## Background
Prosthetic workshops build above-knee legs from modules: a socket on top, a knee, a tube and a foot. Wearers with a passive knee can't push themselves up stairs or out of a chair on that side. We want a powered prosthetic knee module that a prosthetist can fit with ordinary tools and that takes commands from muscle sensors in the socket. We expect to sell 600 a year. It is a premium product: function and reliability come before cost.

## Goals
- Driven bending from 0 to 120 degrees.
- 30 N m rated and 100 N m peak at the knee, and 360 degrees/s, though not at full torque.
- A 10-hour day on one charge.
- 3 million steps before the drive wears out.
- If the supply or the controller fails, the knee must not swing freely. It need not lock.
- One control that the wearer can reach switches the knee on, ignores a knock and can cut the drive.
- The battery can be replaced without disturbing the structure that carries the wearer.

## Constraints
- Wearer up to 125 kg. Static load of 2,450 N down on the upper adapter, and 800 N on the front of the knee when kneeling.
- Both ends carry the standard four-sided male pyramid: 11.5 mm high, 15 mm across the neck, flanks leaning 8 degrees, on a spherical seat of 26.5 mm radius. Receivers grip it with four M8 set screws.
- A receiver 48 mm across must clear the shin at full bend.
- At most 310 mm from pyramid tip to pyramid tip, 95 mm wide and 115 mm deep, to fit under trousers and suit shorter wearers.
- Mass 2.4 kg.
- Protection to IP45: rain, splashes and street dirt.

The designer's answer:

## What the leg asks of the drive

At 360 degrees/s the knee turns at 60 rpm, while a small motor gives its power above 10,000 rpm. So I need roughly 200:1, in a shin that is slim at the ankle.

100 N m at 360 degrees/s would be 628 W. The brief doesn't ask for both at once, so a motor of about 600 W peak will do.

## Where the drive goes

| Choice | Alternative | Why it loses |
|---|---|---|
| Ball screw in the shin, pulling a crank | Motor and reducer on the knee axis | Of the 95 mm width, covers (4), frame sides (16) and motor (27) leave about 48 for reducer and boards. The reducer's teeth take every heel strike, and the shin stays empty |
| Crank ahead of the knee | Crank behind it | At 120 degrees the receiver fills the hollow where the rods would stand, and the screw would push instead of pull |
| Motor beside the screw, geared 43:20 | Motor on the screw's own axis | With a 2 mm lead and no gears, the best lever gives only 69 N m |
| Helical gears | Toothed belt | The pitch circles of 20- and 43-tooth pulleys at 2 mm pitch already touch at 20.1 mm between centres. I have 19.4 |

With the crank in front, the rods pull as the knee straightens under load, much as the patellar tendon does. The screw is then in tension, so its top can stay free.

## Turning 0.9 N m into 100

The crank is 30 mm long and stands 30 degrees ahead of plumb when the knee is straight. The rods are 73.5 mm between centres, and the carriage travels 52 mm. Torque is 0.9 N m × 43/20 × 2π/2 mm × lever × 0.8 efficiency, or 4.86 N m per millimetre of lever.

| Knee angle | Lever, mm | Peak torque, N m |
|---|---|---|
| 0 | 15.0 | 73 |
| 10 | 20.6 | 100 |
| 50 | 30.6 | 149 |
| 101 | 20.6 | 100 |
| 120 | 15.0 | 73 |

The short lever near straight suits a fast swing. At the longest lever the ratio is 207:1, so 360 degrees/s is 12,400 rpm, against the motor's 13,200.

The motor is frameless, 42 × 20, with a 27 mm rotor, rated at 0.26 N m. Its peak asks 0.9 / (2π × 13.5² × 20) = 39 kPa of shear in the air gap. How long the winding bears that, the supplier has to confirm.

## One load case for the whole chain

I size the structure for 100 N m on a straight knee with 2,450 N on top. The rods then pull 100 / 0.015 = 6.7 kN, and the knee shaft presses down with 9.15 kN.

- **Screw:** the nut's static rating is 13.3 kN, a factor of 2.0. Needle thrust bearings rated at 19.4 kN give 2.9.
- **Knee bushes:** 9.15 kN over two contacts of 15 × 6.4 mm is 48 MPa, of about 140 allowed in slow movement, on a shaft that only rocks. Composite bushes suit that better than balls.
- **Guides:** the rods lean up to 11.7 degrees. At the motor's peak the rods pull 4.9 kN, and that is 4.9 kN × 0.207 = 1.0 kN sideways. Two 8 mm ground shafts take most of it, because the screw's free top can't.

## Carrying the wearer past the drive

Rods and carriage need the middle and the battery fills the calf, so the two frame sides shrink to necks near the front. At their narrowest they are 15.3 × 6 mm, centred 18.5 mm ahead of the knee axis. Alone, they would see 9.15 kN × 18.5 / 469 mm³ = 360 MPa in bending plus 50 in compression. A level step of 62 N m would repeat about 170 MPa, and more at the necks' rounded roots, which leaves 7075 little margin over 3 million cycles.

So a steel tie stands 19.8 mm behind the axis, between the upper and lower bases. The knee's load now falls about midway between necks and tie, and each takes roughly half as a column. The bending that remains, and the life of the necks' roots, are still to be worked out.

Below, four M5 screws clamp the motor case between the lower base and the force sensor. The sensor is one piece with the lower pyramid. Its barrel, 22 inside and 25 outside, sees 100 N m / 614 mm³ = 163 MPa in bending and 2,450 N / 111 mm² = 22 MPa from the weight: enough strain to measure, and well below the steel's yield of about 1,000 MPa. Its rounded roots see more and are to be tested.

## Pieces at 600 a year

| Pieces | Material | Process | What it asks of the shape |
|---|---|---|---|
| Frame sides, upper base, motor case, knee head | 7075-T6 | milled, anodised | rounded inner corners, few set-ups |
| Lower base, carriage | 42CrMo4 | milled, nickel-plated | bearing seats bored in one piece |
| Rods | 42CrMo4 | laser-cut, reamed, nickel-plated | flat, 6 thick |
| Tie tube | 42CrMo4 | turned, nickel-plated | plain ends |
| Gears | 42CrMo4 | hobbed, hardened | keyed bores |
| Upper pyramid, force sensor | 17-4PH | turned, milled, aged | generous root radii |
| Crank pin, trunnion sleeves, thrust collar | 420 stainless | turned, hardened, ground | centres or plain bores |
| Cell cases | 6063-T6 | extruded, sawn | one section for both sides |
| Covers, button | PC-ABS V0 | injection moulded | 2.2 mm cover walls, drafted bosses |
| Pad, guard, port cap | EPDM | moulded | the cap's barb has to stretch out of its mould |

Moulds are dear at this volume, but curved, flame-retardant covers with bosses would cost more to mill year after year. The main bought parts are the motor, ball screw, bearings, guide shafts, cells, protection board, encoder and relay.

## Battery, boards and leads

Eight 18650 cells give 28.8 V × 3 Ah = 86 Wh. They sit in two cases, one each side of the tie, which draw out backward with no frame screw touched. The driver board lies on the left frame side, which cools it, and the control board on the right. The driver's supply and phase leads run on the left and signal leads mostly on the right. None crosses the knee axis.

Sealing every cover seam would be hopeless. Instead cells, boards, motor and gears each get a closed room. The channel where the rods move stays open and drains at the foot.

## When the power goes

A relay with normally closed contacts shorts the motor's phases unless the driver holds it open. A flat battery or a reset therefore leaves a damped knee. Holding the button for two seconds cuts the drive independently of the controller.

## Assembly and service

1. Bearings, guides, carriage and screw go into the lower base; then the wheel, lock nut and motor shaft.
2. Tie tube, upper base, knee head and rods follow, and the frame sides close round them.
3. The motor case with its stator goes on from below, then the rotor on its hub, then the force sensor.
4. Boards, battery and covers come last, so they come off first.

## Check against the brief

| Target | Verdict |
|---|---|
| 0 to 120 degrees, 48 mm receiver | Met with the receiver set square, by 1 mm; one tilted toward the calf may touch sooner |
| 100 N m peak | Missed at the ends: full from 10 to 101 degrees, 73 at 0 and 120 |
| 30 N m rated | Missed at the ends: full from 12 to 98 degrees, 21 at 0 and 120. Motor heat to be tested |
| 360 degrees/s | Missed on a low battery: 12,400 rpm needs 28.8 × 12,400 / 13,200 = 27.1 V. At the nominal 28.8 V speed has 6% in hand, if the supplier confirms it; torque at that speed, and how far speed falls on a low battery, to be tested |
| 10 hours | To be tested; allows 8.6 W on average |
| 3 million steps | To be tested; I estimate 3 to 4 million for the ball nut; gears, bearings and bushes not yet worked out |
| No free swing on failure | Damped by the relay; to be tested |
| One control | The button and its timer switch on and cut the drive; knocks to be tested |
| Muscle sensors | By radio to the control board; to be tested |
| Ordinary tools | Met: a hex key turns the receivers' M8 set screws |
| Battery replacement | Met: covers off, cases out, frame and tie screws untouched |
| 2,450 N static, 125 kg wearer | Factors of 2.0 in the nut and 5.4 in the sensor's barrel; necks and tie to be worked out, then all tested |
| 800 N kneeling | To be tested; ribs behind the kneecap lead to the frame sides |
| Standard pyramids | Met at both ends: 11.5 high, 15 neck, 8 degrees, 26.5 seat radius |
| 310 × 95 × 115 mm | Met: 277 × 86 × 101 |
| 2.4 kg | Missed: about 2.7 kg by estimate, without wires |
| IP45 | Missed: the 4 keeps out a 1 mm wire, and the channel admits a finger. Closed rooms to be tested; battery, motor and thermistor plugs and the roots of the brake resistor's legs lie outside them and must be sealed |
| Cost | Not costed |

The weak spots follow from my choices:

- A crank loses lever at both ends of its swing, so the shorted motor also damps least when the knee is straight or fully bent.
- The open channel can pinch a finger.
- The rotor stores energy, so the controller must slow it before the extension stop. The blow if it doesn't has to be worked out.
- The motor isn't a stock size, and its supplier must confirm the ratings.

None of what follows is in the model below yet. All four points hold up its release:

1. Close the channel to fingers and to a 1 mm wire with an elastic sleeve at the knee, open at the button, and a mesh over the drain. Seal the plugs and resistor legs that lie outside the closed rooms. At full bend the sleeve's folds won't fit in the 1 mm round the receiver, so the hollow behind the knee must grow, for a tilted receiver too, within the brief's height and width.
2. Work out and measure how fast a 125 kg wearer sinks on a nearly straight knee with the motor shorted. If too fast, the motor shaft needs a spring-applied brake, which adds weight.
3. Specify a motor of 0.9 × 100 / 73 = 1.23 N m peak and 0.26 × 30 / 21 = 0.37 N m rated that reaches 12,400 rpm on a low battery. It will be heavier and draw more current.
4. Ask the buyer whether 2.7 kg plus wires and these additions is acceptable.

design.py (build123d, millimetres) builds the pieces and their assembly, and ends with product, the parts list, where each made piece names the folder of its shop programs. Its other words: bodies: what moves as one, the first standing still; joins: how the copies of a body hold; joints: a tree, each at 0 in the pose drawn; stops: copies that meet at the end of a range; loops: pins that close a linkage; couples: gears, screws, belts and cables; cables: drawn only; order: each copy with the way it comes from, and how far; show: about six seconds of the product at work; stands: false if it is held, hung or bolted down; mounted: what a wall, door or bench holds; in_place: wound, tied or threaded where it sits; carries: the load of its use; yearly: how many are made in a year; spec: the ratings, loads, sizes and flows of such a product; lead: screwed in along its way; drives: what moves each axis; tools: tool points with their payload; unit: two parts of one bought reducer or screw. Part 1 of 3:

FILE: design.py
"""Powered prosthetic knee. A brushless motor turns a ball screw through a pair of helical gears; the nut's carriage pulls
two rods on a crank under the kneecap. The kneecap faces -y, the knee axis runs along x, the wearer's right is -x."""
import math
from functools import cache
from typing import NamedTuple

from build123d import *


ALLOY, STEEL, STAINLESS, HARD_STAINLESS = "aluminium 7075-T6", "alloy steel 42CrMo4", "stainless steel 304", "stainless steel 420"
COVER, RUBBER, EXTRUDED = "PC-ABS V0", "rubber EPDM", "aluminium 6063-T6"  # 42CrMo4 bar is bought tempered, 30 HRC
TOUGH_STAINLESS = "stainless steel 17-4PH"  # bought solution-treated

# ---- Axes
HEIGHT = 277  # from the tip of one pyramid to that of the other
KNEE_Z = 216
FLEXION = 120
RECEIVER_R = 25  # kept free round the thigh's axis at full flexion, for a pyramid receiver of up to 48 across

# ---- Skin: z, half width, y of the widest line, y where the flanks would meet in front, y of the front, y of the back, x of the crease
SKIN = [(13, 11, 1, -9, -9, 13, 5), (16, 16.5, 1, -14.5, -14.5, 19, 8), (22, 23, 1, -21, -21, 26, 11), (32, 28.5, 1, -25.5, -25.5, 33.5, 13.5),
        (48, 32.5, 1, -30, -30, 38.5, 16), (67, 36, 1, -34, -34, 42.5, 18), (90, 40, 1, -39, -39, 48, 20), (112, 42, 0.5, -43, -42.5, 50.5, 21.5),
        (134, 43, 0, -46.5, -45, 51, 22.5), (158, 41.5, -2.5, -49.5, -46.5, 48.5, 23), (172, 39.5, -5, -50.5, -47, 44, 23), (185, 38.5, -6, -51.5, -47, 41, 23),
        (200, 40.5, -3, -49.5, -47, 41, 23), (217, 42.5, -0.5, -45.5, -45, 41, 23), (232, 40.5, -0.5, -42, -40.5, 39.5, 22.5), (243, 36.5, 0, -38, -34.5, 35.5, 21.5),
        (250, 32, 0, -33.5, -27.5, 31, 20), (254.5, 27.5, 0, -27, -21.5, 25, 17), (257.5, 22, 0.5, -20, -15.5, 18, 13)]
WALL = 2.2
SEAM_X, SEAM_GAP, SEAM_LAND, SEAM_DRAFT = 25, 0.2, 0.6, 0.6  # the side shells meet the middle panels here
SHIN_Z = (67, 168)  # cross seams
LAP, LAP_OUTER, LAP_INNER = 2.2, 1.0, 1.1  # the shin panel's ends lie under its neighbours: length, and depths of the two faces
SURROUND_TOP, BACK_TOP, SPLIT_Y, COVER_FOOT = 250, 170.5, 1, 21.5
SHELL_SCREWS, BUTTON_SCREW = [(-19, 238), (-26, 199), (-16, 62.5)], (3, 177)
CALF_SCREW, BACK_SCREW, BACK_LUG, BACK_LUG_R = (25.5, 88), (28.5, 166.5), (21.5, 24.8), 3.4  # into the frame's foot, and into an insert in a lug of the back cover
WELL, WELL_BOSS, WELL_FLOOR, INSERT = 5.4, 8.2, 2.2, (2.5, 3.5, 3)
PROP, PROP_AT, PROP_SIZE = 1.2, (-0.25, 83), (6.5, 5.8)  # a T-shaped rib, which with the calf's boss takes a blow on the shell to the frame's foot
GROOVE = [(-20, 152), (-13.5, 141), (-9, 127), (-6.5, 110), (-5, 95), (-4.5, 81)]
GROOVE_WIDTH, GROOVE_DEPTH = 3.4, 0.9
BUTTON_AT, BUTTON_D, BUTTON_PLAY, BUTTON_FLANGE, BUTTON_PROUD, BUTTON_FLOAT = (-13, 186.5), 16, 0.25, 21, 0.4, 0.4
BUTTON_KEY, BUTTON_KEY_OFF, BUTTON_KEY_X = 1.8, 9.9, 33.4  # two pins of the shell stand in notches of the flange
BUTTON_SEAL = (15.3, 24)  # its lip is stretched over the button
PEG_D, PEG_CORE, PEG_PLAY, GUSSET, LUG_X, LUG_R, LUG_DRAFT = 3.2, 1.5, 0.1, 1.1, 22.7, 3.2, 1  # pegs of the side shells stand in lugs of the panels
PEGS = {"surround": [(-29, 228), (-34.5, 178)], "shin": [(-34.5, 158), (-19, 71)], "cap": [(-16, 54), (-8, 41)], "back": [(17.5, 48), (31.5, 80.5)]}
PAD_OUTLINE = [(17.5, SURROUND_TOP), (20.2, 235), (21, 220), (20.2, 205), (17.2, 192), (11.5, 184.2), (0, 180.5)]
PAD_PROUD, PAD_EDGE, PAD_SEAT, PAD_SEAT_OVAL = 3, 1.2, 0.8, (25.5, 30, 203.5)  # the seat ends below in an oval: half axes and centre
PAD_SEAT_END = 192  # the rim round that oval ends here, 1 wide, and does not run out to a feather edge
PAD_OVAL, PAD_GROOVE, EMBLEM, PAD_RELIEF = (17, 23.4, 212.3), 1.8, (9.7, 4.8, 208.8), 1
KNEEL_RIBS, KNEEL_RIB, KNEEL_ROOM = range(190, 231, 4), 1.3, 0.7  # ribs that take a kneeling wearer to the frame sides, clear of the head
PAD_PEGS, PAD_PEG_D = [(-10, 235), (10, 235), (0, 185.5)], 4
SHIN_FIELD, SHIN_FIELD_DEPTH = [(22, 161), (18.4, 156), (11, 88.5)], 0.4
PORT_Z, PORT, PORT_R, PORT_CAP, CAP_THICK = 84, (14, 8), 1.5, (18, 12), 1.5  # the window passes a USB-C plug's 12.35 x 6.5 grip
CAP_TAB, CAP_TAB_GAP, TETHER, STUD_Z, STUD_D, STUD_BARB = (10, 4.5), 1.2, 3, 69, 3, 4.2
GUARD_THICK, GUARD_DISH, GUARD_LIP = 2, 1.5, 0.2

# ---- The boards' bays, as (y, z): a rib of each shell runs round its board and presses on a flat seal on the frame side
BAY_R, BAY_Y, BAY_FOOT, BAY_SILL, BAY_RIB, BAY_DRAFT = 24.7, (-28.6, -12.9), 155.3, 163.9, 1.2, 0.6
BAY = [(-21.6, KNEE_Z), (-21.6, 195), (BAY_Y[0], 188), (BAY_Y[0], BAY_FOOT), (BAY_Y[1], BAY_FOOT), (BAY_Y[1], BAY_SILL), (21.5, BAY_SILL), (21.5, 170.5), (17.4, 178.5), (17.4, KNEE_Z)]
SEAL_THICK, SEAL_SQUEEZE, SEAL_LAP, FLAP_CORNER = 1.5, 0.3, 0.9, (-12, 171)
GROMMET_THICK, GROMMET_SQUEEZE, GROMMET_Z, SUPPLY_GROMMET_Y, SUPPLY_GROMMET_Z = 2, 0.3, 154, (7, 17), 162.2

# ---- Pyramids and dome
PYRAMID_HIGH, PYRAMID_NECK, PYRAMID_FLANK, PYRAMID_CORNERS, PYRAMID_CROWN = 11.5, 15, 8, 21, 17  # standard four-sided male adapter
PYRAMID_COLLAR, PYRAMID_COLLAR_D, PYRAMID_SHOULDER, NECK_ROOT = 1.2, 19, 8, 1.5
DIMPLE, DIMPLE_Z = 5.5, 5.5
STEM, STEM_ROOT, DOME_BORE = 21.8, 0.8, 22  # each pyramid is one piece with its flange, and its dome is bonded over the stem
PLATE_Y, PLATE_THICK, PLATE_R, PLATE_SCREWS = 19, 6, 6, [(s * 13, t * 12) for t in (-1, 1) for s in (-1, 1)]
DOME_Z, DOME_R, DOME_TOP_R, DOME_BRIM, DOME_BRIM_HIGH, DOME_FLATS = 251, 26.5, 10.5, 26.5, 2, 48.8
ARCH_HIGH, ARCH_R, ARCH_Y, ARCH_BLEND = 5.5, 36, -17, 3
DOME_DOWELS = [(0, -14), (0, 14)]

# ---- Linkage: 2 pi x 30 crank x 43 / 20 gears / 2 lead = 203:1 in the middle of the range
CRANK, CRANK_START, ROD_LONG = 30, 30, 73.5  # with the knee straight the crank stands this far ahead of plumb
MOTOR_Y, GEAR_CENTRES = 4.3, 19.4
SCREW_Y = MOTOR_Y - GEAR_CENTRES
crank_at = lambda knee: (-CRANK * math.sin(math.radians(CRANK_START + knee)), KNEE_Z - CRANK * math.cos(math.radians(CRANK_START + knee)))
trunnion_under = lambda y, z: z - math.sqrt(ROD_LONG**2 - (y - SCREW_Y) ** 2)
PIN_Y, PIN_Z = crank_at(0)
ROD_LEAN = math.degrees(math.asin((SCREW_Y - PIN_Y) / ROD_LONG))
TRUNNION_Z = trunnion_under(PIN_Y, PIN_Z)
STROKE = trunnion_under(*crank_at(FLEXION)) - TRUNNION_Z
WEB, ROD_X, ROD_THICK, ROD_WIDE, ROD_EYE, LOWER_EYE = 11.8, 11.9, 6, 9, 7.3, 9.1  # half width of crank and carriage; the rods' inner faces
PIN_D, PIN_PRESS, PIN_RUN, PIN_CENTRE, PIN_END, PIN_EDGE, TRUNNION_D, TRUNNION_RUN = 8, 8.03, 7.98, 2, 19.8, 0.3, 9, 11.98
CLIP_X, CLIP_GROOVE, TRUNNION_GROOVE, TRUNNION_CLIP = 18, (7.6, 0.9), (11.5, 0.5), (13.8, 0.4)  # DIN 471 on the pin, light spiral rings on the trunnions
EYE_BUSH, CRANK_BUSH = (12, 14, 6), (8, 10, 10)  # wrapped composite bushes: at 2.55 kN, a level step, they bear 18 and 16 MPa
KNEE_BUSH, BUSH_WALL, BUSH_CH = (15, 17, 9, 23), 1, 0.6  # flanged composite bush: bore, outside, length, flange

# ---- Knee head, about the knee axis
HEAD_R, HEAD_HALF, HUB_R, HEAD_BACK, HEAD_CHIN = 36.5, 18.95, 11, PLATE_Y, -33.5
HEAD_POCKET, HEAD_POCKET_DEEP, ROD_CLEAR = (13, 32, 140, 215), 12, 9  # radii and angles from +y
KNEE_SHAFT, KNEE_SHAFT_PRESS, KNEE_SHAFT_RUN, KNEE_SHAFT_HALF = 15, 15.05, 14.98, 26.8
KNEE_MAGNET, MOTOR_MAGNET = (6, 2.5), (4, 2)

# ---- Frame
TIGHT, BOND = 0.02, 0.02  # a pressed seat is this much under size, a bonded or sliding one this much over
SIDE_IN, SIDE_OUT, PLATFORM_X, BOARD_X = 20, 26, 28, 29
CHEEK, SKIRT_Z, THROAT, NECK_Y, NECK_LOW, FOOT_Y, FRAME_R = ((-1.5, 217.5), 31), 162.4, (20.5, 181), (-30.5, -10.8), 115, (-23.5, 28.3), 5.2
FOOT_TOP, SPUR_BACK, NECK_ROOT_R = 92.2, 24.2, 2.6
NECK_TOP, BROW = 205, (CHEEK[0][0] + CHEEK[1] * math.cos(math.radians(132)), CHEEK[0][1] + CHEEK[1] * math.sin(math.radians(132)))
PLATFORM_R, PLATFORM, POST_D, CABLE_NOTCH = 18, ((-17, 13), 173), 5.5, (9.6, 4)
BOARD_POSTS = [(-14.5, 230.5), (14.5, 230.5), (-17.5, 200), (11, 190)]
TOWER_Y, TOWER_TOP, UPPER_Z, TONGUE_THICK, TONGUE_HALF, NUT_ROOM = (-3, 7), 201.5, 175.5, 6, 11.5, 20.6
HEEL_Z, HEEL_BACK = 163, 25.3  # a tie joins the upper base's heel to the lower base, so that necks and tie bend as one section
TIE_TUBE, TIE_SEAT_Z, TIE_WELL = (6, 10), 80, 8.8
TIE_BOSS, TIE_BOSS_ROOT, TIE_THREAD = 10, 3, 8.2  # the tie's thread is blind, in a boss under the heel, so that the heel is whole where it bends most
TIE_TOP = HEEL_Z - TIE_BOSS
LINK_WAY, LINK_WAY_AT, LINK_POCKET = 6, (1.5, 167.3), (14.5, 4.4, 4.2, 1.8)  # the link cable passes from bay to bay inside the heel, its plug lengthwise
TOWER_SCREWS, TOWER_WELL, TOWER_DOWEL, HEEL_DOWEL = [(3, 184.5), (3, 197.5)], (8.2, 2.4), (4, 3, 191), (4, 20, 166.7)  # a dowel: d, y, z
BUMPER_Z, BUMPER, BUMPER_PROUD = 186, (24, 2.5, 11), 0.5  # the pad cushions the stop; squeezed by a fifth, it hands over to the tower's metal land
BASE_Z, LEDGE_Z, NOSE_Z, BASE_TOP, BASE_FRONT = 76, 82.5, 87.5, 93.5, -23.5
BASE_SCREWS, FRONT_DOWEL, REAR_DOWEL = [(-5, 88), (4.5, 88)], (6, -16, 88), (5, 17, 88)
FOOT_PLAY, SLOT_PLAY = 0.3, 1  # each base is placed by one dowel in a hole and one in a slot; the frame's foot touches nothing else

# ---- Motor case, which is also the gear case. Four M5 from below clamp it between force sensor and lower base
FRONT_BOLT, REAR_BOLT, BOLT_LUG, CASE_DOWELS = (24.6, -8.2), (16.6, 26.3), 4, [(-18, -13), (18, -13)]
LEG_BOLT, LEG_BOLTS = 5, [(s * x, y) for x, y in (FRONT_BOLT, REAR_BOLT) for s in (-1, 1)]
BASE_BACK = REAR_BOLT[1] + BOLT_LUG
BASE_CORNER_X, BASE_CORNER_R = 14.7, 5  # over the rear bolts the lower base gives way to the balance looms
CASE_Z, CASE_STEP, CAN_Z, CAN_R, WINDING_ROOM = 59.3, 64.2, 34.6, 22.1, 40.6
WHEEL_ROOM, PINION_ROOM, GEAR_FLOOR, GEAR_WALL, LOCK_ROOM, LOCK_FLOOR, LOCK_WALL = 28.4, 19.6, 65.5, 1.3, 16, 60.2, 2
EAR_X, EAR_Y, EAR_TOP, EAR_ROOT = 25, (-18.5, -7), 66.5, 1.6
RELAY_AT, RELAY_POCKET, RELAY_CORNER = (-18.5, 7.9, 60.5), (14.5, 18.4, 2.6), (-23.8, 15.5, 3.2)
TAIL_X, TAIL_WELL, LEAD_HOLE, LEAD_BUSH_X, CHANNEL = 16.2, 5, (7, 63.7), 21.5, 3.4  # the winding's tails rise to the relay on the right and to the leads on the left

# ---- Ball screw, carriage and guides
SCREW_D, LEAD, JOURNAL, SCREW_FOOT, SCREW_TOP, SHOULDER_Z = 12, 2, 8, 60.7, 181, 94.2
THRUST_BEARING, THRUST_WASHER, SCREW_SEAL = (8, 21, 4), 1, (14, 22, 3)  # AXK 0821 between two AS 0821
NEEDLE_BEARING_BORE, NEEDLE_BEARING_OD, NEEDLE_BEARING_L, NEEDLE_BEARING_NEEDLE, NEEDLE_BEARING_N, NEEDLE_BEARING_WALL = JOURNAL, 12, 8, 1.5, 15, 0.5  # HK 0808
THRUST_WEB, COLLAR_THICK, SEAL_Z, LOCK_NUT = 8.4, 2, 90.8, 5
THRUST_Z = BASE_Z + THRUST_WEB
SMALL_BEARING, MOTOR_BEARING, SMALL_LIP = (6, 13, 5), (10, 19, 5), 10.5  # 686, 6800
SMALL_SEAT, MOTOR_SEAT = SMALL_BEARING[1] + BOND, MOTOR_BEARING[1] + BOND
MOTOR_GROOVE, MOTOR_CLIP, MOTOR_END_PLAY = (5.7, 0.5), (6.7, 0.3), 0.1  # a light spiral ring over the 686 holds the motor shaft against the gears' thrust and heel strike
MOTOR_CLIP_Z = BASE_Z + SMALL_BEARING[2]
MOTOR_GROOVE_TOP = MOTOR_CLIP_Z + MOTOR_CLIP[1] + MOTOR_END_PLAY
NUT_D, NUT_LONG, NUT_FLANGE, NUT_FLANGE_THICK, NUT_FLATS, NUT_CIRCLE = 20, 32, 37, 5, 22, 29
NUT_HOLES = [(NUT_CIRCLE / 2 * math.cos(math.radians(a)), NUT_CIRCLE / 2 * math.sin(math.radians(a))) for a in (30, 150, 210, 330)]
CARRIAGE_HIGH, CARRIAGE_FOOT, CARRIAGE_HALF, TRUNNION_UP, EYE_ROOM = 21.3, 8.2, 16.4, 15, 18.7
CARRIAGE_Z = TRUNNION_Z - TRUNNION_UP
GUIDE_D, GUIDE_END, GUIDE_X, GUIDE_AHEAD, GUIDE_BUSH, GUIDE_WALL = 8, 6, 5.6, 15.5, (8, 10, 10), 1.5  # the screw's top is free, so the guides take the rods' side load
GUIDES = [(s * GUIDE_X, SCREW_Y - GUIDE_AHEAD) for s in (-1, 1)]

# ---- Motor and gears: frameless 42 x 20, 0.26 N m rated and 0.9 peak
STATOR_D, STATOR_BORE, STATOR_Z, STACK, WINDING_D, WINDING_HIGH, ROTOR_D, ROTOR_BORE = 42, 27.6, 35.1, 20, 39, 3.5, 27, 18
SLOTS, SLOT_R, SLOT = 12, 16.8, (4.6, 5)
ROTOR_Z, ROTOR_LONG = STATOR_Z - 0.5, STACK + 1
ROTOR_HUB_BORE, ROTOR_HUB_RIM = 8, (20, 1)  # the rotor is wider than the case's bearing seat, so it goes on after the case, on a keyed hub
ROTOR_SCREW, ROTOR_WASHER, MOTOR_SHAFT_Z = (4, 8), (4.3, 12, 1), ROTOR_Z + 0.5  # the shaft ends short of the hub, so that the washer clamps it
MOTOR_BEARING_Z, MOTOR_COLLAR, MOTOR_SHAFT_TOP = 60, 11.6, 87
MODULE, HELIX, PINION_TEETH, WHEEL_TEETH, BACKLASH, GEAR_Z, PINION_FACE = 0.6, 13, 20, 43, 0.04, 66, 8.5
WHEEL_FACE = BASE_Z - THRUST_BEARING[2] - GEAR_Z
KEY, KEY_LONG, KEY_SUNK, KEYWAY, PINION_KEY_Z, WHEEL_KEY_Z, ROTOR_KEY_Z = 2, 6, 1.2, 1, 70.5, 69, 50  # DIN 6885
WHEEL_KEYSEAT = 7  # longer than its key, which follows the wheel, so that the lock nut bears on the wheel
ENCODER_Z, ENCODER, ENCODER_POCKET, ENCODER_SCREW = 89.3, (21, 12, 1), (23, 14, 2.2), 8.5
RELAY = (13.5, 17.4, 14)

# ---- Force sensor: a thin barrel with a gauge bridge on its heel side and one on its toe side, under a cup that closes the motor in
LOWER_DOME_D, LOWER_DOME_TOP, SENSOR_COLLAR, COLLAR_Z, BARREL, BARREL_Z, BARREL_ROOT = 39.6, 20.5, 31.9, 17, (22, 25), (19.5, 25), 1.5
CUP_R, CUP_BORE, CUP_FLOOR, CUP_ROOT, FLANGE_Z, FLANGE_R = 24.2, 44.4, 30.8, 4, 52, 25.9
CUP_FOOT_R, CUP_TAPER = 20.7, 30  # the cup's foot narrows with the covers
FLUTE, FLUTE_CIRCLE, REAR_SEAT_Z = 10.4, 56.8, 54  # the rear heads are sunk into the flange, where the back cover is wider
BOLT_SEATS = [(x, y, FLANGE_Z if y < 0 else REAR_SEAT_Z) for x, y in LEG_BOLTS]
BOLT_ROOM = (9.1, 5.3)  # the covers' walls give way round the bolts' heads: diameter, and reach either way from their seats
SENSOR_DOWEL, SENSOR_SLIP = (9.5, 27.5), 3.1  # the dowel's hole leaves room for what hardening moves

# ---- Battery: eight 18650 cells in series, 28.8 V, 3 Ah, in two closed cases that lie either side of the tie and draw out backward
CELL_D, CELL_LONG, SLEEVE, CELL_PITCH, CELL_FIRST_Y, CELL_FAN = 18.4, 65, 0.125, 18.7, 6.6, (-21, 45)
PACK_WALL, PACK_HOLLOWS, PACK_PLAY, TRAY_THICK, STRIP, BRIDGE, STRIP_THICK = 1.1, (2.5, 3, 8.5), 0.15, 1, 7, 6, 0.3
LOBE = CELL_PITCH / 2 + PACK_WALL
next_cell = lambda p, a: (p[0] + CELL_PITCH * math.cos(math.radians(a)), p[1] + CELL_PITCH * math.sin(math.radians(a)))
INNER_CELL = (LOBE, CELL_FIRST_Y)
OUTER_CELL, MIDDLE_CELL = (next_cell(INNER_CELL, a) for a in CELL_FAN)
BACK_CELL = next_cell(MIDDLE_CELL, 180 - CELL_FAN[1])
CELLS = [MIDDLE_CELL, OUTER_CELL, INNER_CELL, BACK_CELL]  # of the left case, in the order of the series
PACK_Y = MIDDLE_CELL[1]
CELL_Z = BASE_TOP + TRAY_THICK + STRIP_THICK
PACK_TOP = CELL_Z + CELL_LONG + STRIP_THICK + TRAY_THICK
SUPPLY_LEAD, PHASE_LEAD, LOOM, THIN_LEAD, ENCODER_LEAD = 2.5, 2.2, 1.2, 1.5, 1.8
PACK_PAD, VENT = (36, 18, 2.7), (10, 7, 0.2)  # the cases squeeze the pad by three tenths
PROTECTION_Y, PROTECTION_HALF, PROTECTION_Z, PROTECTION_SCREWS, POTTING = BASE_BACK + 1, 16, (59, 92), [(-9.5, 84), (9.5, 84)], 1.5
BATTERY_PLUG_X, BATTERY_PLUG_Z = 1, 72.5

# ---- Boards, as (y, z) on the frame sides
BOARD_THICK, BOARD_R, THERMAL_PAD = 1.6, 24, (1.25, 22, 22)  # the driver board squeezes the pad by a fifth
BOARD_TAILS = {1: [(-21, 204.4), (-21, 195), (-25, 190), (-25, 172), (-28.1, 168), (-28.1, 157), (-13.3, 157), (-13.3, 164.3), (20.5, 164.3), (20.5, 169), (15, 178), (15, 197.3)],
               -1: [(-21, 204.4), (-21, 195), (-25, 190), (-25, 164.3), (-3.2, 164.3), (-3.2, 181.7), (15, 181.7), (15, 197.3)]}
SWITCH_HIGH, SWITCH_TRAVEL = 3.1, 0.25
LINK_AT, LINK_PLUG_AT, SENSOR_PLUG_AT, ENCODER_PLUG_AT = (0.5, 167.2), (-2, 189.5), (-19.2, 173.3), (-7.6, 169.2)
SUPPLY_AT, PHASES_AT, THERMISTOR_AT = [(10.2, 170.5), (14.8, 170.5)], [(-22, 168), (-17, 168), (-12, 168)], (-7.5, 166.2)
SUPPLY_HOLE, PHASE_HOLE, MOTOR_PLUG, MOTOR_PLUG_PITCH = 1.9, 1.9, (5.5, 14, 6, 11), 4.2  # the plug: thick, wide, and the lengths of its two halves
MOTOR_PLUG_AT = (SIDE_OUT + MOTOR_PLUG[0] / 2, -17.9, 109.5)
THERMISTOR_PLUG_AT = (SIDE_OUT + MOTOR_PLUG[0] + 1.45, -15, 119)
RESISTOR, RESISTOR_Y, RESISTOR_Z, RESISTOR_HOLE_Z, RESISTOR_HOLE, RESISTOR_LEG = (5, 15.8, 21), -20.7, 131.5, 137, 1.5, (0.6, 1.2)  # TO-247
RESISTOR_LEGS = [(RESISTOR_Y + s * 5.45, 160) for s in (-1, 1)]
PHASE_WAYS, THERMISTOR_WAY = [(32.3, -23.4), (32.3, -20.2), (32.3, -17)], (35, -15.3)  # as (x, y), through the grommets
BOARD_TOP, SEAL_X = BOARD_X + BOARD_THICK, SIDE_OUT + SEAL_THICK - SEAL_SQUEEZE
SIGNAL_X = -BOARD_TOP - 1.45
SIGNAL_WAYS = [(SIGNAL_X, -20.5), (SIGNAL_X, -17.3)]

UP = (Align.CENTER, Align.CENTER, Align.MIN)
DOWN = (Align.CENTER, Align.CENTER, Align.MAX)
FAR = 300


def between(x=(-FAR, FAR), y=(-FAR, FAR), z=(-FAR, FAR)):
    """A block between these limits."""
    return Solid.make_box(x[1] - x[0], y[1] - y[0], z[1] - z[0], Plane((x[0], y[0], z[0])))


def rod(d, start, way, length, taper=0):
    """A round bar from start; taper is its draft in degrees."""
    at = Plane(start, z_dir=way)
    return Solid.make_cone(d / 2, d / 2 + length * math.tan(math.radians(taper)), length, at) if taper else Solid.make_cylinder(d / 2, length, at)


def turned(profile, at=Plane.XY):
    """A solid of revolution from (radius, height) points."""
    return Solid.revolve(Face(Wire.make_polygon([(r, 0, z) for r, z in profile])), 360, Axis.Z).moved(at.location)


def facing(at, way, x=None):
    """A place whose z axis points this way."""
    return Plane(at, z_dir=way, x_dir=x).location


def both_sides(half):
    return [*half, *((-x, z) for x, z in half[::-1] if x)]


PITCH = {2: 0.4, 2.5: 0.45, 3: 0.5, 4: 0.7, 5: 0.8, 6: 1}
CLEARANCE = {2: 2.2, 2.5: 2.7, 3: 3.4, 4: 4.5, 5: 5.5, 6: 6.6}


class Bore(NamedTuple):
    """A hole from at along way. kind: "tap", "ream", "drill", or "sink" (countersunk for a screw of size d)."""
    kind: str
    d: float
    at: tuple
    way: tuple
    deep: float
    through: bool = False

    @property
    def drill(self):
        return {"tap": self.d - PITCH.get(self.d, 0), "ream": round(self.d) - (0.2 if self.d < 13 else 0.5), "drill": self.d, "sink": CLEARANCE.get(self.d)}[self.kind]

    @property
    def drilled(self):
        """Depth of the drill's full diameter."""
        return self.deep + (0 if self.through else {"tap": 1.6 * PITCH.get(self.d, 0), "ream": 0.6}.get(self.kind, 0))

    @property
    def mouth(self):
        """Diameter of the countersink or the lead-in."""
        return {"sink": 2.24 * self.d, "ream": round(self.d) + 0.6}.get(self.kind, 0)

    def cutter(self):
        r, core = (self.drill if self.kind == "sink" else self.d) / 2, self.drill / 2
        top = [(self.mouth / 2, 0), (r, self.mouth / 2 - r)] if self.mouth else [(r, 0)]
        end = [(0, self.deep)] if self.through else [*([(core, self.deep), (core, self.drilled)] if core < r else []), (0, self.drilled + core / math.tan(math.radians(70)))]
        return turned([(0, 0), *top, (r, self.deep), *end], Plane(self.at, z_dir=self.way))


def drill(holes):
    add([hole.cutter() for hole in holes], mode=Mode.SUBTRACT)


def seat(d, deep, at, way, lip=0, beyond=0):
    """A bearing seat with its lead-in; a hole of diameter lip goes on for beyond."""
    rest = [(lip / 2, deep), (lip / 2, deep + beyond), (0, deep + beyond)] if lip else [(0, deep)]
    return turned([(0, 0), (d / 2 + 0.3, 0), (d / 2, 0.3), (d / 2, deep), *rest], Plane(at, z_dir=way))


def band(*circles):
    """The outline stretched round circles (x, y, radius), given anticlockwise."""
    runs = []
    for (x0, y0, r0), (x1, y1, r1) in zip(circles, [*circles[1:], circles[0]]):
        a = math.atan2(y1 - y0, x1 - x0) - math.acos((r0 - r1) / math.hypot(x1 - x0, y1 - y0))
        runs.append(((x0 + r0 * math.cos(a), y0 + r0 * math.sin(a), 0), (x1 + r1 * math.cos(a), y1 + r1 * math.sin(a), 0)))
    arcs = [Edge.make_tangent_arc(b, Vector(b) - Vector(a), c) for (a, b), (c, _) in zip(runs, [*runs[1:], runs[0]])]
    return Face(Wire([edge for run, arc in zip(runs, arcs) for edge in (Edge.make_line(*run), arc)]))


def corners(sketch, *points):
    """The sketch's corners nearest to these points."""
    return [sketch.vertices().sort_by_distance((*p, 0))[0] for p in points]


# ======== Covers
def skin_row(z):
    """The skin's sizes at any height, on curves that pass through the rows and never overshoot them."""
    rates = [[(v - u) / (b[0] - a[0]) for u, v in zip(a, b)] for a, b in zip(SKIN, SKIN[1:])]
    slopes = [rates[0], *([2 * p * q / (p + q) if p * q > 0 else 0 for p, q in zip(a, b)] for a, b in zip(rates, rates[1:])), rates[-1]]
    k = min(max(sum(row[0] <= z for row in SKIN) - 1, 0), len(SKIN) - 2)
    h = SKIN[k + 1][0] - SKIN[k][0]
    t = (z - SKIN[k][0]) / h
    return [(1 + 2 * t) * (1 - t) ** 2 * a + t * (1 - t) ** 2 * h * p + t * t * (3 - 2 * t) * b + t * t * (t - 1) * h * q
            for a, b, p, q in zip(SKIN[k], SKIN[k + 1], slopes[k], slopes[k + 1])]


def skin_section(z, inset):
    """A crowned front between two creases, and elliptic flanks and back."""
    slopes = [(b - a) / 0.2 for a, b in zip(skin_row(z - 0.1), skin_row(z + 0.1))]
    _, half, widest, nose, front, back, crease = (v + way * inset * math.hypot(1, s) for v, s, way in zip(skin_row(z), slopes, (0, -1, 0, 1, 1, -1, -0.4)))
    start = math.asin(crease / half)
    turns = [start + (2 * math.pi - 2 * start) * k / 22 for k in range(23)]
    flank = [Vector(half * math.sin(t), widest + (nose - widest if math.cos(t) > 0 else widest - back) * math.cos(t), z) for t in turns]
    crown = [Vector(crease * u, front + (flank[0].Y - front) * u * u, z) for u in (-1, -0.5, 0, 0.5, 1)]
    return Wire([Edge.make_spline(crown, parameters=list(range(5))), Edge.make_spline(flank, parameters=list(range(23)))])


@cache
def skin(inset=0):
    """The outer body, or the surface that lies inset under it; the sections crowd toward the round ends."""
    low, high = SKIN[0][0], SKIN[-1][0]
    heights = [low + (high - low) * (0.15 * k / 30 + 0.85 * (1 - math.cos(math.pi * k / 30)) / 2) for k in range(31)]
    return Solid.make_loft([skin_section(z, inset) for z in heights])


def skin_moved(x=0, y=0):
    return skin().moved(Location((x, y, 0)))


def wells(s):
    """Where each shell screw's boss stands; s is 1 for the left shell and -1 for the right."""
    both = [(x, *at) for x, at in zip((SIDE_OUT, SIDE_OUT, EAR_X, SIDE_OUT, BACK_LUG[1]), (*SHELL_SCREWS, CALF_SCREW, BACK_SCREW))]
    return both if s > 0 else [*both, (PLATFORM_X, *BUTTON_SCREW)]


def sink_wells(places):
    add(Compound([rod(WELL_BOSS, at, (1, 0, 0), 20, 1) for at in places]) & skin(LAP_INNER))
    for at in places:
        add(turned([(0, -1), (1.45, -1), (1.45, WELL_FLOOR), (WELL / 2, WELL_FLOOR), (WELL / 2 + 0.3, 20), (0, 20)], Plane(at, z_dir=(1, 0, 0))), mode=Mode.SUBTRACT)


def bay(grow=0):
    """The inner face of the rib round a board, as (y, z), or the line that lies so far outside it."""
    with BuildSketch(mode=Mode.PRIVATE) as outline:
        Polygon(*BAY, align=None)
        with Locations((0, KNEE_Z)):
            Circle(BAY_R)
        if grow:
            offset(amount=grow, kind=Kind.INTERSECTION)
    return outline.face()


def bay_rib():
    with BuildPart() as rib:
        for grow, taper, mode in ((BAY_RIB, -BAY_DRAFT, Mode.ADD), (0, BAY_DRAFT, Mode.SUBTRACT)):
            extrude(Plane.YZ.offset(SEAL_X) * bay(grow), amount=15, dir=(1, 0, 0), taper=taper, mode=mode)
        add(between(y=(BAY_Y[0] - 0.01, BAY_Y[1] + 0.01), z=(0, GROMMET_Z + GROMMET_THICK)), mode=Mode.SUBTRACT)
    return rib.part


def pack_room():
    """The covers' walls give way where they would touch the cell cases."""
    return Solid.extrude(pack_outline(-PACK_PLAY).moved(Pos(0, 0, BASE_TOP - PACK_PLAY)), (0, 0, PACK_TOP - BASE_TOP + 2 * PACK_PLAY))


def bolt_room(x, y, z):
    return rod(BOLT_ROOM[0], (x, y, z - BOLT_ROOM[1]), (0, 0, 1), 2 * BOLT_ROOM[1])


@cache
def side_shell():
    rim = SEAM_X + SEAM_GAP / 2 + SEAM_LAND
    with BuildPart() as shell:
        add(skin() & between(x=(rim, FAR)))
        add(skin(WALL), mode=Mode.SUBTRACT)
        extrude(shell.faces().filter_by(Plane.YZ).sort_by(Axis.X)[0], amount=SEAM_LAND)
        pegs = [rod(PEG_D, (LUG_X + 0.2, y, z), (1, 0, 0), 15, 0.5) for some in PEGS.values() for y, z in some]
        add(Compound(pegs) & skin(LAP_INNER))
        add(bay_rib() & skin(LAP_INNER))
        with BuildSketch(Plane.YZ.offset(SIDE_OUT), mode=Mode.PRIVATE) as prop:
            with Locations(PROP_AT):
                Rectangle(PROP_SIZE[0], PROP, align=(Align.CENTER, Align.MIN))
                Rectangle(PROP, PROP_SIZE[1], align=(Align.CENTER, Align.MIN))
        add(extrude(prop.sketch, amount=15, taper=-BAY_DRAFT, mode=Mode.PRIVATE) & skin(LAP_INNER))
        for y, z in (peg for some in PEGS.values() for peg in some):  # a gusset ties each peg to the wall
            with BuildSketch(Plane.XZ.offset(-y), mode=Mode.PRIVATE) as gusset:
                Polygon((rim, z - GUSSET / 2), (rim + 10, z - GUSSET / 2 - 0.1), (rim + 10, z + GUSSET / 2 + 0.1), (rim, z + GUSSET / 2), align=None)
            add(extrude(gusset.sketch, amount=15, dir=(0, math.copysign(1, y), 0), mode=Mode.PRIVATE) & skin(LAP_INNER))
        add(Compound([rod(PEG_CORE, (LUG_X, y, z), (1, 0, 0), 15, -0.5) for some in PEGS.values() for y, z in some]) & skin(WALL - 0.3), mode=Mode.SUBTRACT)
        sink_wells(wells(1))
        extrude(Plane.YZ.offset(SEAL_X) * bay(BAY_RIB + SEAL_LAP + 0.1), amount=SEAL_X - SIDE_OUT, dir=(-1, 0, 0), mode=Mode.SUBTRACT)  # the seal passes under the upper bosses
        add(pack_room(), mode=Mode.SUBTRACT)
        add(bolt_room(*FRONT_BOLT, FLANGE_Z), mode=Mode.SUBTRACT)
        with BuildSketch(Plane((EAR_X, FRONT_BOLT[1] - BOLT_LUG - EAR_ROOT, CASE_Z - 1))):  # the lowest boss is bevelled, clear of the motor case's front lug
            Polygon((-0.1, -0.1), (2.5, 2.5), (-0.1, 2.5), align=None)
        extrude(amount=WELL_BOSS + 1, mode=Mode.SUBTRACT)
        with BuildSketch(Plane.YZ.offset(rim), mode=Mode.PRIVATE) as groove:
            middle, r = Edge.make_spline(GROOVE), GROOVE_WIDTH / 2
            with BuildLine():
                front, back = (Spline([middle @ (k / 6) + side * (middle % (k / 6)).cross(Vector(0, 0, 1)) for k in range(7)]) for side in (r, -r))
                for end, way in ((0, -r), (1, r)):
                    ThreePointArc(front @ end, middle @ end + way * (middle % end), back @ end)
            make_face()
        add(extrude(groove.sketch, amount=25, dir=(1, 0, 0), mode=Mode.PRIVATE) - skin_moved(x=-GROOVE_DEPTH), mode=Mode.SUBTRACT)
    return shell.part


def make_left_shell():
    with BuildPart() as shell:
        add(side_shell())
        add(between(y=SUPPLY_GROMMET_Y, z=(PACK_TOP, BAY_SILL + 1)) & skin(WALL), mode=Mode.SUBTRACT)
    return shell.part


def make_right_shell():
    with BuildPart() as shell:
        add(side_shell())
        add(rod(BUTTON_D + 2 * BUTTON_PLAY, (30, *BUTTON_AT), (1, 0, 0), 15), mode=Mode.SUBTRACT)
        add(Compound([rod(BUTTON_KEY, (BUTTON_KEY_X, BUTTON_AT[0], BUTTON_AT[1] + s * BUTTON_KEY_OFF), (1, 0, 0), 6, 1) for s in (-1, 1)]) & skin(LAP_INNER))
        sink_wells(wells(-1)[-1:])
        mirror(about=Plane.YZ, mode=Mode.REPLACE)
    return shell.part


def lugs(places, start, r, way):
    """They reach from x = start out to a panel's edge, on both sides."""
    with BuildPart() as some:
        with BuildSketch(*(Plane(Pos(start, y, z) * Rot(0, 0, way * LUG_DRAFT) * Plane.YZ.location) for y, z in places)):
            Circle(r)
            Polygon((0, -r), (0, r), (way * 15, r + 0.3), (way * 15, -r - 0.3), align=None)
        extrude(amount=SEAM_X + 2 - start, dir=(1, 0, 0))
        mirror(about=Plane.YZ)
    return some.part


def panel(name, low, high, way, ribs=()):
    """The wall between the side shells from low to high, with its lugs and ribs; way is -1 in front and 1 behind."""
    edge = lambda y: SEAM_X - SEAM_GAP / 2 - (42 - abs(y)) * math.tan(math.radians(SEAM_DRAFT))
    near = SPLIT_Y + way * SEAM_GAP / 2
    with BuildPart() as wall:
        with BuildSketch(Plane.XY.offset(low)):
            Polygon(*both_sides([(edge(near), near), (edge(60), way * 60)]), align=None)
        extrude(amount=high - low, dir=(0, 0, 1))
        add(skin(), mode=Mode.INTERSECT)
        add(skin(WALL) - [lugs(PEGS[name], LUG_X, LUG_R, way), *ribs], mode=Mode.SUBTRACT)
        add([rod(PEG_D + 2 * PEG_PLAY, (side * (LUG_X - 0.1), y, z), (side, 0, 0), 5) for y, z in PEGS[name] for side in (-1, 1)], mode=Mode.SUBTRACT)
    return wall.part


def kneel_ribs():
    with BuildPart() as ribs:
        with BuildSketch(Plane.YZ):
            for z in KNEEL_RIBS:
                Polygon((-50, z - KNEEL_RIB / 2 - 0.2), (-24, z - KNEEL_RIB / 2 + 0.05), (-24, z + KNEEL_RIB / 2 - 0.05), (-50, z + KNEEL_RIB / 2 + 0.2), align=None)
            Polygon((0, SKIRT_Z), (0, BROW[1]), BROW, (NECK_Y[0], NECK_TOP), (NECK_Y[0], SKIRT_Z), align=None, mode=Mode.SUBTRACT)
        extrude(amount=SEAM_X + 1, both=True)
        rim, half = CRANK + ROD_EYE + KNEEL_ROOM, PIN_END + KNEEL_ROOM
        add(turned([(0, -half - 0.4), (rim, -half), (rim, half), (0, half + 0.4)], Plane((0, 0, KNEE_Z), z_dir=(1, 0, 0))), mode=Mode.SUBTRACT)
        add(between((1 - half, half - 1), (NECK_Y[0] - KNEEL_ROOM, 0)), mode=Mode.SUBTRACT)  # the rods swing past here
    return ribs.part.solids()


def make_surround():
    across, high, centre = PAD_SEAT_OVAL
    with BuildPart() as surround:
        add(panel("surround", SHIN_Z[1] + SEAM_GAP, SURROUND_TOP, -1, kneel_ribs()))
        add(between(z=(SHIN_Z[1], SHIN_Z[1] + LAP + SEAM_GAP)) & skin(LAP_OUTER), mode=Mode.SUBTRACT)
        with BuildSketch(Plane.XZ.offset(10), mode=Mode.PRIVATE) as seat:
            with Locations((0, centre)):
                Ellipse(across, high)
            with Locations((0, PAD_SEAT_END)):
                Rectangle(2 * across + 2, SURROUND_TOP + 2 - PAD_SEAT_END, align=(Align.CENTER, Align.MIN))
        add(extrude(seat.sketch, amount=50, mode=Mode.PRIVATE) - skin_moved(y=PAD_SEAT), mode=Mode.SUBTRACT)
        add([rod(PAD_PEG_D + 0.1, (x, -30, z), (0, -1, 0), 25) for x, z in PAD_PEGS], mode=Mode.SUBTRACT)
    return surround.part


def make_shin_panel():
    with BuildPart() as shin:
        add(panel("shin", SHIN_Z[0] - LAP, SHIN_Z[1] + LAP, -1))
        for end in ((SHIN_Z[0] - 5, SHIN_Z[0] + SEAM_GAP / 2), (SHIN_Z[1] - SEAM_GAP / 2, SHIN_Z[1] + 5)):
            add(between(z=end) - skin(LAP_INNER), mode=Mode.SUBTRACT)
        with BuildSketch(Plane.XZ.offset(20), mode=Mode.PRIVATE) as field:
            Polygon(*both_sides(SHIN_FIELD)[::-1], align=None)
            fillet(field.vertices().group_by(Axis.Y)[0], 4)
            fillet(field.vertices().filter_by_position(Axis.Y, SHIN_FIELD[1][1] - 1, SHIN_FIELD[1][1] + 1), 8)
        add(extrude(field.sketch, amount=40, dir=(0, -1, 0), mode=Mode.PRIVATE) - skin_moved(y=SHIN_FIELD_DEPTH), mode=Mode.SUBTRACT)
    return shin.part


def make_lower_cap():
    with BuildPart() as cap:
        add(panel("cap", COVER_FOOT, SHIN_Z[0] - SEAM_GAP, -1))
        add(between(z=(SHIN_Z[0] - LAP - SEAM_GAP, SHIN_Z[0])) & skin(LAP_OUTER), mode=Mode.SUBTRACT)
    return cap.part


def port_prism(size, r, start=35, length=20, z=PORT_Z):
    with BuildPart() as prism:
        with BuildSketch(Plane.XZ.offset(-start)):
            with Locations((0, z)):
                RectangleRounded(*size, r)
        extrude(amount=-length)
    return prism.part


def receiver_room(wall=0):
    """Where the thigh's receiver lies at full flexion, and a wall round it."""
    way = Vector(0, math.sin(math.radians(FLEXION)), math.cos(math.radians(FLEXION)))
    return rod(2 * (RECEIVER_R + wall), Vector(0, 0, KNEE_Z) + 30 * way, way, 70)


def insert_hole(s):
    return rod(INSERT[1], (s * (BACK_LUG[0] - 0.5), *BACK_SCREW), (s, 0, 0), 20)


def make_back_cover():
    with BuildPart() as cover:
        add(panel("back", COVER_FOOT, BACK_TOP, 1, [lugs([BACK_SCREW], BACK_LUG[0], BACK_LUG_R, 1)]))
        add([receiver_room(GUARD_DISH), port_prism(PORT, PORT_R), rod(STUD_D, (0, 35, STUD_Z), (0, 1, 0), 20), insert_hole(1), insert_hole(-1)], mode=Mode.SUBTRACT)
        add([bolt_room(s * REAR_BOLT[0], REAR_BOLT[1], REAR_SEAT_Z) for s in (-1, 1)], mode=Mode.SUBTRACT)
        for room in (pack_room(), pack_room().mirror(Plane.YZ)):
            add(room, mode=Mode.SUBTRACT)
    return cover.part


def pad_prism():
    with BuildPart() as prism:
        with BuildSketch(Plane.XZ.offset(10)) as outline:
            with BuildLine():
                side = Spline(*both_sides(PAD_OUTLINE))
                Line(side @ 1, side @ 0)
            make_face()
            fillet(outline.vertices(), 2)
        extrude(amount=50, dir=(0, -1, 0))
    return prism.part


def make_kneecap_pad():
    with BuildPart() as pad:
        add(pad_prism() & skin_moved(y=-PAD_PROUD))
        fillet(pad.faces().sort_by(Axis.Y)[0].edges(), PAD_EDGE)
        pegs = Compound([rod(PAD_PEG_D, (x, -30, z), (0, -1, 0), 25) for x, z in PAD_PEGS]) - skin(WALL)
        add(skin_moved(y=PAD_SEAT) - pegs, mode=Mode.SUBTRACT)
        with BuildSketch(Plane.XZ.offset(30), mode=Mode.PRIVATE) as relief:
            with Locations((0, PAD_OVAL[2])):
                Ellipse(PAD_OVAL[0] + PAD_GROOVE / 2, PAD_OVAL[1] + PAD_GROOVE / 2)
                Ellipse(PAD_OVAL[0] - PAD_GROOVE / 2, PAD_OVAL[1] - PAD_GROOVE / 2, mode=Mode.SUBTRACT)
            with Locations((0, EMBLEM[2])):
                Ellipse(*EMBLEM[:2])
        add(extrude(relief.sketch, amount=30, mode=Mode.PRIVATE) - skin_moved(y=PAD_RELIEF - PAD_PROUD), mode=Mode.SUBTRACT)
    return pad.part

def make_button():
    out = lambda d, start: rod(d, (-start, *BUTTON_AT), (-1, 0, 0), 15)
    with BuildPart() as button:
        add(out(BUTTON_D, 30) & skin_moved(x=-BUTTON_PROUD))
        add(out(BUTTON_FLANGE, 30) & skin(WALL + BUTTON_FLOAT))  # flange behind the shell
        add(skin(WALL + BUTTON_FLOAT + 1), mode=Mode.SUBTRACT)
        with BuildSketch(Plane.YZ.offset(-30)):  # notches for the shell's pins
            with Locations([(BUTTON_AT[0], BUTTON_AT[1] + s * (BUTTON_KEY_OFF + 1)) for s in (-1, 1)]):
                SlotCenterToCenter(2, BUTTON_KEY + 0.5, rotation=90)
        extrude(amount=-15, mode=Mode.SUBTRACT)
        add(rod(BUTTON_D - 2.8, (-30, *BUTTON_AT), (-1, 0, 0), 15, -1) & skin(1.1), mode=Mode.SUBTRACT)
        add(rod(2.4, (-BOARD_X - BOARD_THICK - SWITCH_HIGH, *BUTTON_AT), (-1, 0, 0), 8, 1) & skin(0.5))  # stem
    return button.part


def make_button_seal():
    """As it lies, stuck to the shell's wall."""
    out = lambda d, up=0: rod(d, (-30, BUTTON_AT[0], BUTTON_AT[1] + up), (-1, 0, 0), 15)
    with BuildPart() as seal:
        add(out(BUTTON_SEAL[1]) & skin(WALL))
        add(skin(WALL + BUTTON_FLOAT), mode=Mode.SUBTRACT)
        add([out(BUTTON_SEAL[0]), *(out(BUTTON_KEY + 0.1, s * BUTTON_KEY_OFF) for s in (-1, 1))], mode=Mode.SUBTRACT)
    return seal.part


def cap_tab():
    return port_prism((CAP_TAB[0], 2 * CAP_TAB[1]), 2.5, z=PORT_Z + PORT_CAP[1] / 2)


def make_port_cap():
    """A plug with a tab for the nail; its tether ends in a barbed stud, which stays in the cover."""
    stud = lambda d: rod(d, (0, 35, STUD_Z), (0, 1, 0), 20)
    with BuildPart() as cap:
        add([port_prism(PORT_CAP, PORT_R + 2), between((-TETHER / 2, TETHER / 2), (35, 55), (STUD_Z, PORT_Z)), stud(2 * STUD_D)])
        add(skin_moved(y=CAP_THICK), mode=Mode.INTERSECT)
        add(skin_moved(y=0.05), mode=Mode.SUBTRACT)
        add((cap_tab() & skin_moved(y=CAP_TAB_GAP + CAP_THICK)) - skin_moved(y=CAP_TAB_GAP))
        add((port_prism((PORT[0] + 0.4, PORT[1] + 0.4), PORT_R + 0.2) & skin_moved(y=1)) - skin_moved(y=-1.8))
        add((stud(STUD_D + 0.2) & skin_moved(y=1)) - skin_moved(y=-3))
        add((stud(STUD_BARB) & skin_moved(y=-WALL - 0.3)) - skin_moved(y=-WALL - 1.5))
    return cap.part


def make_rear_guard():
    """A rubber apron that floors the hollow of the knee: its lips press on the frame sides, its dish lies on the back cover's edge, and its upstand is the flexion bumper."""
    top, lip, front, spur = BACK_TOP + GUARD_THICK, SIDE_IN + GUARD_LIP, TOWER_Y[1], SPUR_BACK - GUARD_LIP
    with BuildPart() as guard:
        add(between(z=(BACK_TOP, top), y=(front, 60), x=(-SIDE_OUT, SIDE_OUT)))
        add(receiver_room(GUARD_DISH) & between(z=(0, top)))
        add(receiver_room(), mode=Mode.SUBTRACT)
        with BuildSketch(Plane.XY.offset(HEEL_Z - 10)):
            Polygon(*both_sides([(lip, front), (lip, spur), (SEAM_X - SEAM_GAP, spur), (SEAM_X - SEAM_GAP, 60)]), align=None)
        extrude(amount=30, dir=(0, 0, 1), mode=Mode.INTERSECT)
        add(skin(), mode=Mode.INTERSECT)
        add(between((-lip, lip), (front, front + GUARD_THICK), (BACK_TOP, TOWER_TOP - 3.5)))
    return guard.part


def make_side_seal():
    """Flat rubber on a frame side, drawn as (y, z): a closed ring under the shell's rib, and a flap that fills the slot between frame and shell in the hollow of the knee."""
    middle = Plane.YZ.offset(SIDE_OUT + SEAL_THICK / 2)
    shell = middle.to_local_coords(section(skin(WALL), middle, mode=Mode.PRIVATE))
    with BuildPart() as seal:
        with BuildSketch():
            add(shell)
            with Locations(FLAP_CORNER):
                Rectangle(60, 90, align=Align.MIN, mode=Mode.INTERSECT)
            add(bay(BAY_RIB + SEAL_LAP))
            add(bay(-SEAL_LAP), mode=Mode.SUBTRACT)
        extrude(amount=SEAL_THICK, dir=(0, 0, 1))
    return seal.part


def grommet(s, y, z, leads, notches=()):
    """Flat rubber that fills a gap in a bay's rib, squeezed by rib, wall and seal; each lead is (diameter, place), and the resistor's legs lie in the notches."""
    middle = Plane.XY.offset(z + GROMMET_THICK / 2)
    shell = middle.to_local_coords(section(skin(WALL), middle, mode=Mode.PRIVATE))
    with BuildPart() as block:
        with BuildSketch():
            add(shell.moved(Pos(s * GROMMET_SQUEEZE, 0)))
            with Locations((s * (SEAL_X + 10), sum(y) / 2)):
                Rectangle(20, y[1] - y[0] + 2 * GROMMET_SQUEEZE, mode=Mode.INTERSECT)
            for d, at in leads:
                with Locations(at):
                    Circle(d / 2, mode=Mode.SUBTRACT)
            for at in notches:
                with Locations((SIDE_OUT + SEAL_THICK, at)):
                    Rectangle(2 * RESISTOR_LEG[0], RESISTOR_LEG[1], mode=Mode.SUBTRACT)
        extrude(amount=GROMMET_THICK, dir=(0, 0, 1))
    return block.part


def make_motor_grommet():
    return grommet(1, BAY_Y, GROMMET_Z, [*((PHASE_LEAD, at) for at in PHASE_WAYS), (THIN_LEAD, THERMISTOR_WAY)], [y for y, _ in RESISTOR_LEGS])


def make_supply_grommet():
    return grommet(1, SUPPLY_GROMMET_Y, SUPPLY_GROMMET_Z, [(SUPPLY_LEAD, at) for at in SUPPLY_WAYS])


def make_signal_grommet():
    return grommet(-1, BAY_Y, GROMMET_Z, zip((THIN_LEAD, ENCODER_LEAD), SIGNAL_WAYS))


# ======== Pyramids and dome
DOME_HIGH = HEIGHT - PYRAMID_HIGH - DOME_Z
DOME_SUNK = math.sqrt(DOME_R**2 - DOME_TOP_R**2)  # the sphere's centre lies this far behind the pyramid's root
sphere_drop = lambda r: DOME_SUNK - math.sqrt(DOME_R**2 - r**2)
FOOT_ROOT = DOME_TOP_R - PYRAMID_COLLAR_D / 2  # the fillet under the collar
PYRAMID_PROFILE = [(PYRAMID_CROWN / 2, PYRAMID_HIGH), (PYRAMID_CORNERS / 2, PYRAMID_SHOULDER), (PYRAMID_COLLAR_D / 2, FOOT_ROOT), (DOME_TOP_R, 0), (STEM / 2, -sphere_drop(STEM / 2))]
PYRAMID_LEAN = math.tan(math.radians(PYRAMID_FLANK))


# Pyramid and force sensor are of 17-4 PH, aged to H1025, 38 HRC, and passivated
def stem(long, flange, thick):
    """The adapter on its stem and a round flange, its root at the origin."""
    with BuildPart() as adapter:
        with BuildSketch(Plane.XZ) as half:
            with BuildLine():
                Polyline(*PYRAMID_PROFILE[3:], (STEM / 2, -long), (flange / 2, -long), (flange / 2, -long - thick), (0, -long - thick), (0, PYRAMID_HIGH), *PYRAMID_PROFILE[:3])
                RadiusArc(*PYRAMID_PROFILE[2:4], -FOOT_ROOT)
            make_face()
            fillet(corners(half, (STEM / 2, -long)), STEM_ROOT)
        revolve(axis=Axis.Z)
        neck, reach = PYRAMID_NECK / 2, STEM / 2
        flank = [(neck, PYRAMID_COLLAR), (neck + (PYRAMID_HIGH - PYRAMID_COLLAR) * PYRAMID_LEAN, PYRAMID_HIGH), (reach, PYRAMID_HIGH), (reach, PYRAMID_COLLAR - (reach - neck) * PYRAMID_LEAN)]
        for side in (Plane.XZ, Plane.YZ):
            with BuildSketch(side) as flanks:
                for s in (-1, 1):
                    Polygon(*((s * u, v) for u, v in flank[::-s]), align=None)
                fillet(corners(flanks, (neck, PYRAMID_COLLAR), (-neck, PYRAMID_COLLAR)), NECK_ROOT)
            extrude(amount=STEM, both=True, mode=Mode.SUBTRACT)
        for at, way in dimples():  # the receiver's four M8 set screws bear here
            add(turned([(0, DIMPLE / 2 / math.tan(math.radians(59))), (DIMPLE / 2, 0), (DIMPLE / 2, -1), (0, -1)], Plane(at, z_dir=way)), mode=Mode.SUBTRACT)
    return adapter.part


PLATE_HOLES = [*(Bore("sink", 5, (x, y, -DOME_HIGH), (0, 0, -1), PLATE_THICK, True) for x, y in PLATE_SCREWS),
               *(Bore("ream", 3 + BOND, (x, y, -DOME_HIGH - PLATE_THICK), (0, 0, 1), PLATE_THICK, True) for x, y in DOME_DOWELS)]


def make_pyramid():
    with BuildPart() as pyramid:
        add(stem(DOME_HIGH, 2 * DOME_BRIM, PLATE_THICK))
        with BuildSketch():
            RectangleRounded(2 * HEAD_HALF, 2 * PLATE_Y, PLATE_R)
        extrude(amount=FAR, both=True, mode=Mode.INTERSECT)
        drill(PLATE_HOLES)
    return pyramid.part


def dimples():
    """Middle of each dimple, and the way into its flank."""
    a = math.radians(PYRAMID_FLANK)
    out = PYRAMID_NECK / 2 + (DIMPLE_Z - PYRAMID_COLLAR) * math.tan(a)
    return [((out * x, out * y, DIMPLE_Z), (-x * math.cos(a), -y * math.cos(a), math.sin(a))) for x, y in ((1, 0), (0, 1), (-1, 0), (0, -1))]


DOME_CENTRE, DOME_RIM = DOME_HIGH - DOME_SUNK, (DOME_BORE / 2, DOME_HIGH - sphere_drop(DOME_BORE / 2))
DOME_FOOT = (math.sqrt(DOME_R**2 - (DOME_BRIM_HIGH + 1.5 - DOME_CENTRE) ** 2), DOME_BRIM_HIGH + 1.5)  # where the sphere meets the brim
DOME_HOLES = [Bore("ream", 3 + BOND, (x, y, 0), (0, 0, 1), 4.5) for x, y in DOME_DOWELS]


def make_dome():
    with BuildPart() as dome:
        with BuildSketch(Plane.XZ):
            with BuildLine():
                Polyline(DOME_RIM, (DOME_BORE / 2, STEM_ROOT), (DOME_BORE / 2 + STEM_ROOT, 0), (DOME_BRIM, 0), (DOME_BRIM, DOME_BRIM_HIGH), DOME_FOOT)
                RadiusArc(DOME_FOOT, DOME_RIM, -DOME_R)
            make_face()
        revolve(axis=Axis.Z)
        add(between(x=(-DOME_FLATS / 2, DOME_FLATS / 2)), mode=Mode.INTERSECT)
        with BuildSketch(Plane.YZ) as arch:  # the visor's hollow
            with Locations((ARCH_Y, ARCH_HIGH)):
                Rectangle(DOME_BRIM, ARCH_R, align=Align.MAX)
            fillet(arch.vertices().group_by(Axis.Y)[-1].sort_by(Axis.X)[-1], ARCH_BLEND)
        revolve(axis=Axis((0, 0, ARCH_HIGH - ARCH_R), (0, 1, 0)), mode=Mode.SUBTRACT)
        drill(DOME_HOLES)
    return dome.part


LOWER_DOME = [(r, PYRAMID_HIGH + sphere_drop(r)) for r in (DOME_BORE / 2, LOWER_DOME_D / 2)]  # the ends of its sphere
DOME_RECESS = SENSOR_COLLAR + DOME_BORE - STEM


def make_lower_dome():
    """The lower receiver's seat. It bears on the sensor's collar, and touches no cover."""
    (bore, _), (rim, _) = LOWER_DOME
    with BuildPart() as dome:
        with BuildSketch(Plane.XZ):
            with BuildLine():
                Polyline(LOWER_DOME[1], (rim, LOWER_DOME_TOP), (DOME_RECESS / 2, LOWER_DOME_TOP), (DOME_RECESS / 2, COLLAR_Z), (bore + STEM_ROOT, COLLAR_Z), (bore, COLLAR_Z - STEM_ROOT), LOWER_DOME[0])
                RadiusArc(*LOWER_DOME, -DOME_R)
            make_face()
        revolve(axis=Axis.Z)
    return dome.part


# ======== Thigh link, about the knee axis
HEAD_TOP = DOME_Z - PLATE_THICK - KNEE_Z
HEAD_PIN = (PIN_Y, PIN_Z - KNEE_Z)
HEAD_HOLES = [*(Bore("tap", 5, (x, y, HEAD_TOP), (0, 0, -1), *((13.2, True) if y > 0 else (11.2, False))) for x, y in PLATE_SCREWS),
              *(Bore("ream", 3 - TIGHT, (x, y, HEAD_TOP), (0, 0, -1), 6.5) for x, y in DOME_DOWELS)]


def make_knee_head():
    stop_y, bend = TOWER_Y[0] - BUMPER_PROUD, math.radians(FLEXION)
    on_flexion_stop = lambda y: (y, (TOWER_Y[1] + GUARD_THICK - y * math.cos(bend)) / math.sin(bend))
    on_drum = lambda a, r=HEAD_R: (r * math.cos(math.radians(a)), r * math.sin(math.radians(a)))
    with BuildPart() as head:
        with BuildSketch(Plane.YZ) as outline:
            Polygon((-FAR, HEAD_CHIN), (stop_y, HEAD_CHIN), (stop_y, 0), on_flexion_stop(0), on_flexion_stop(HEAD_BACK), (HEAD_BACK, HEAD_TOP), (-FAR, HEAD_TOP), align=None)
            add(band((0, 0, HEAD_R), (*HEAD_PIN, ROD_EYE)), mode=Mode.INTERSECT)
            Circle(HUB_R)
            fillet(corners(outline, (stop_y, -HUB_R), on_flexion_stop(1)), 8.2)
            fillet(corners(outline, (stop_y, HEAD_CHIN), on_flexion_stop(HEAD_BACK)), 1)
        extrude(amount=HEAD_HALF, both=True)
        with BuildSketch(Plane.YZ.offset(WEB)) as relief:  # room for the rod from straight to fully bent
            with Locations(Rot(0, 0, FLEXION - 90) * Pos(0, -ROD_CLEAR)):
                Rectangle(100, 40, align=(Align.CENTER, Align.MAX))
            with Locations(HEAD_PIN):
                Circle(ROD_CLEAR)
        side = [extrude(amount=HEAD_HALF, mode=Mode.PRIVATE)]
        with BuildSketch(Plane.YZ.offset(HEAD_HALF)) as pocket:
            inner, outer, first, last = HEAD_POCKET
            Polygon((0, 0), on_drum(first, 50), on_drum(last, 50), align=None)
            Circle(outer, mode=Mode.INTERSECT)
            Circle(inner, mode=Mode.SUBTRACT)
            fillet(pocket.vertices(), 5.5)
        side.append(extrude(amount=-HEAD_POCKET_DEEP, mode=Mode.PRIVATE))
        add([*side, *(cut.mirror(Plane.YZ) for cut in side)], mode=Mode.SUBTRACT)
        for d, half, (y, z) in ((KNEE_SHAFT, HEAD_HALF, (0, 0)), (CRANK_BUSH[1], WEB, HEAD_PIN)):
            add([seat(d, 2 * half, (s * half, y, z), (-s, 0, 0)) for s in (-1, 1)], mode=Mode.SUBTRACT)
        drill(HEAD_HOLES)
    return head.part


KNEE_SHAFT_END = [(KNEE_SHAFT_PRESS / 2, HEAD_HALF - 1), (KNEE_SHAFT_RUN / 2, HEAD_HALF - 0.5), (KNEE_SHAFT_RUN / 2, KNEE_SHAFT_HALF - 0.5), (KNEE_SHAFT_RUN / 2 - 0.5, KNEE_SHAFT_HALF)]
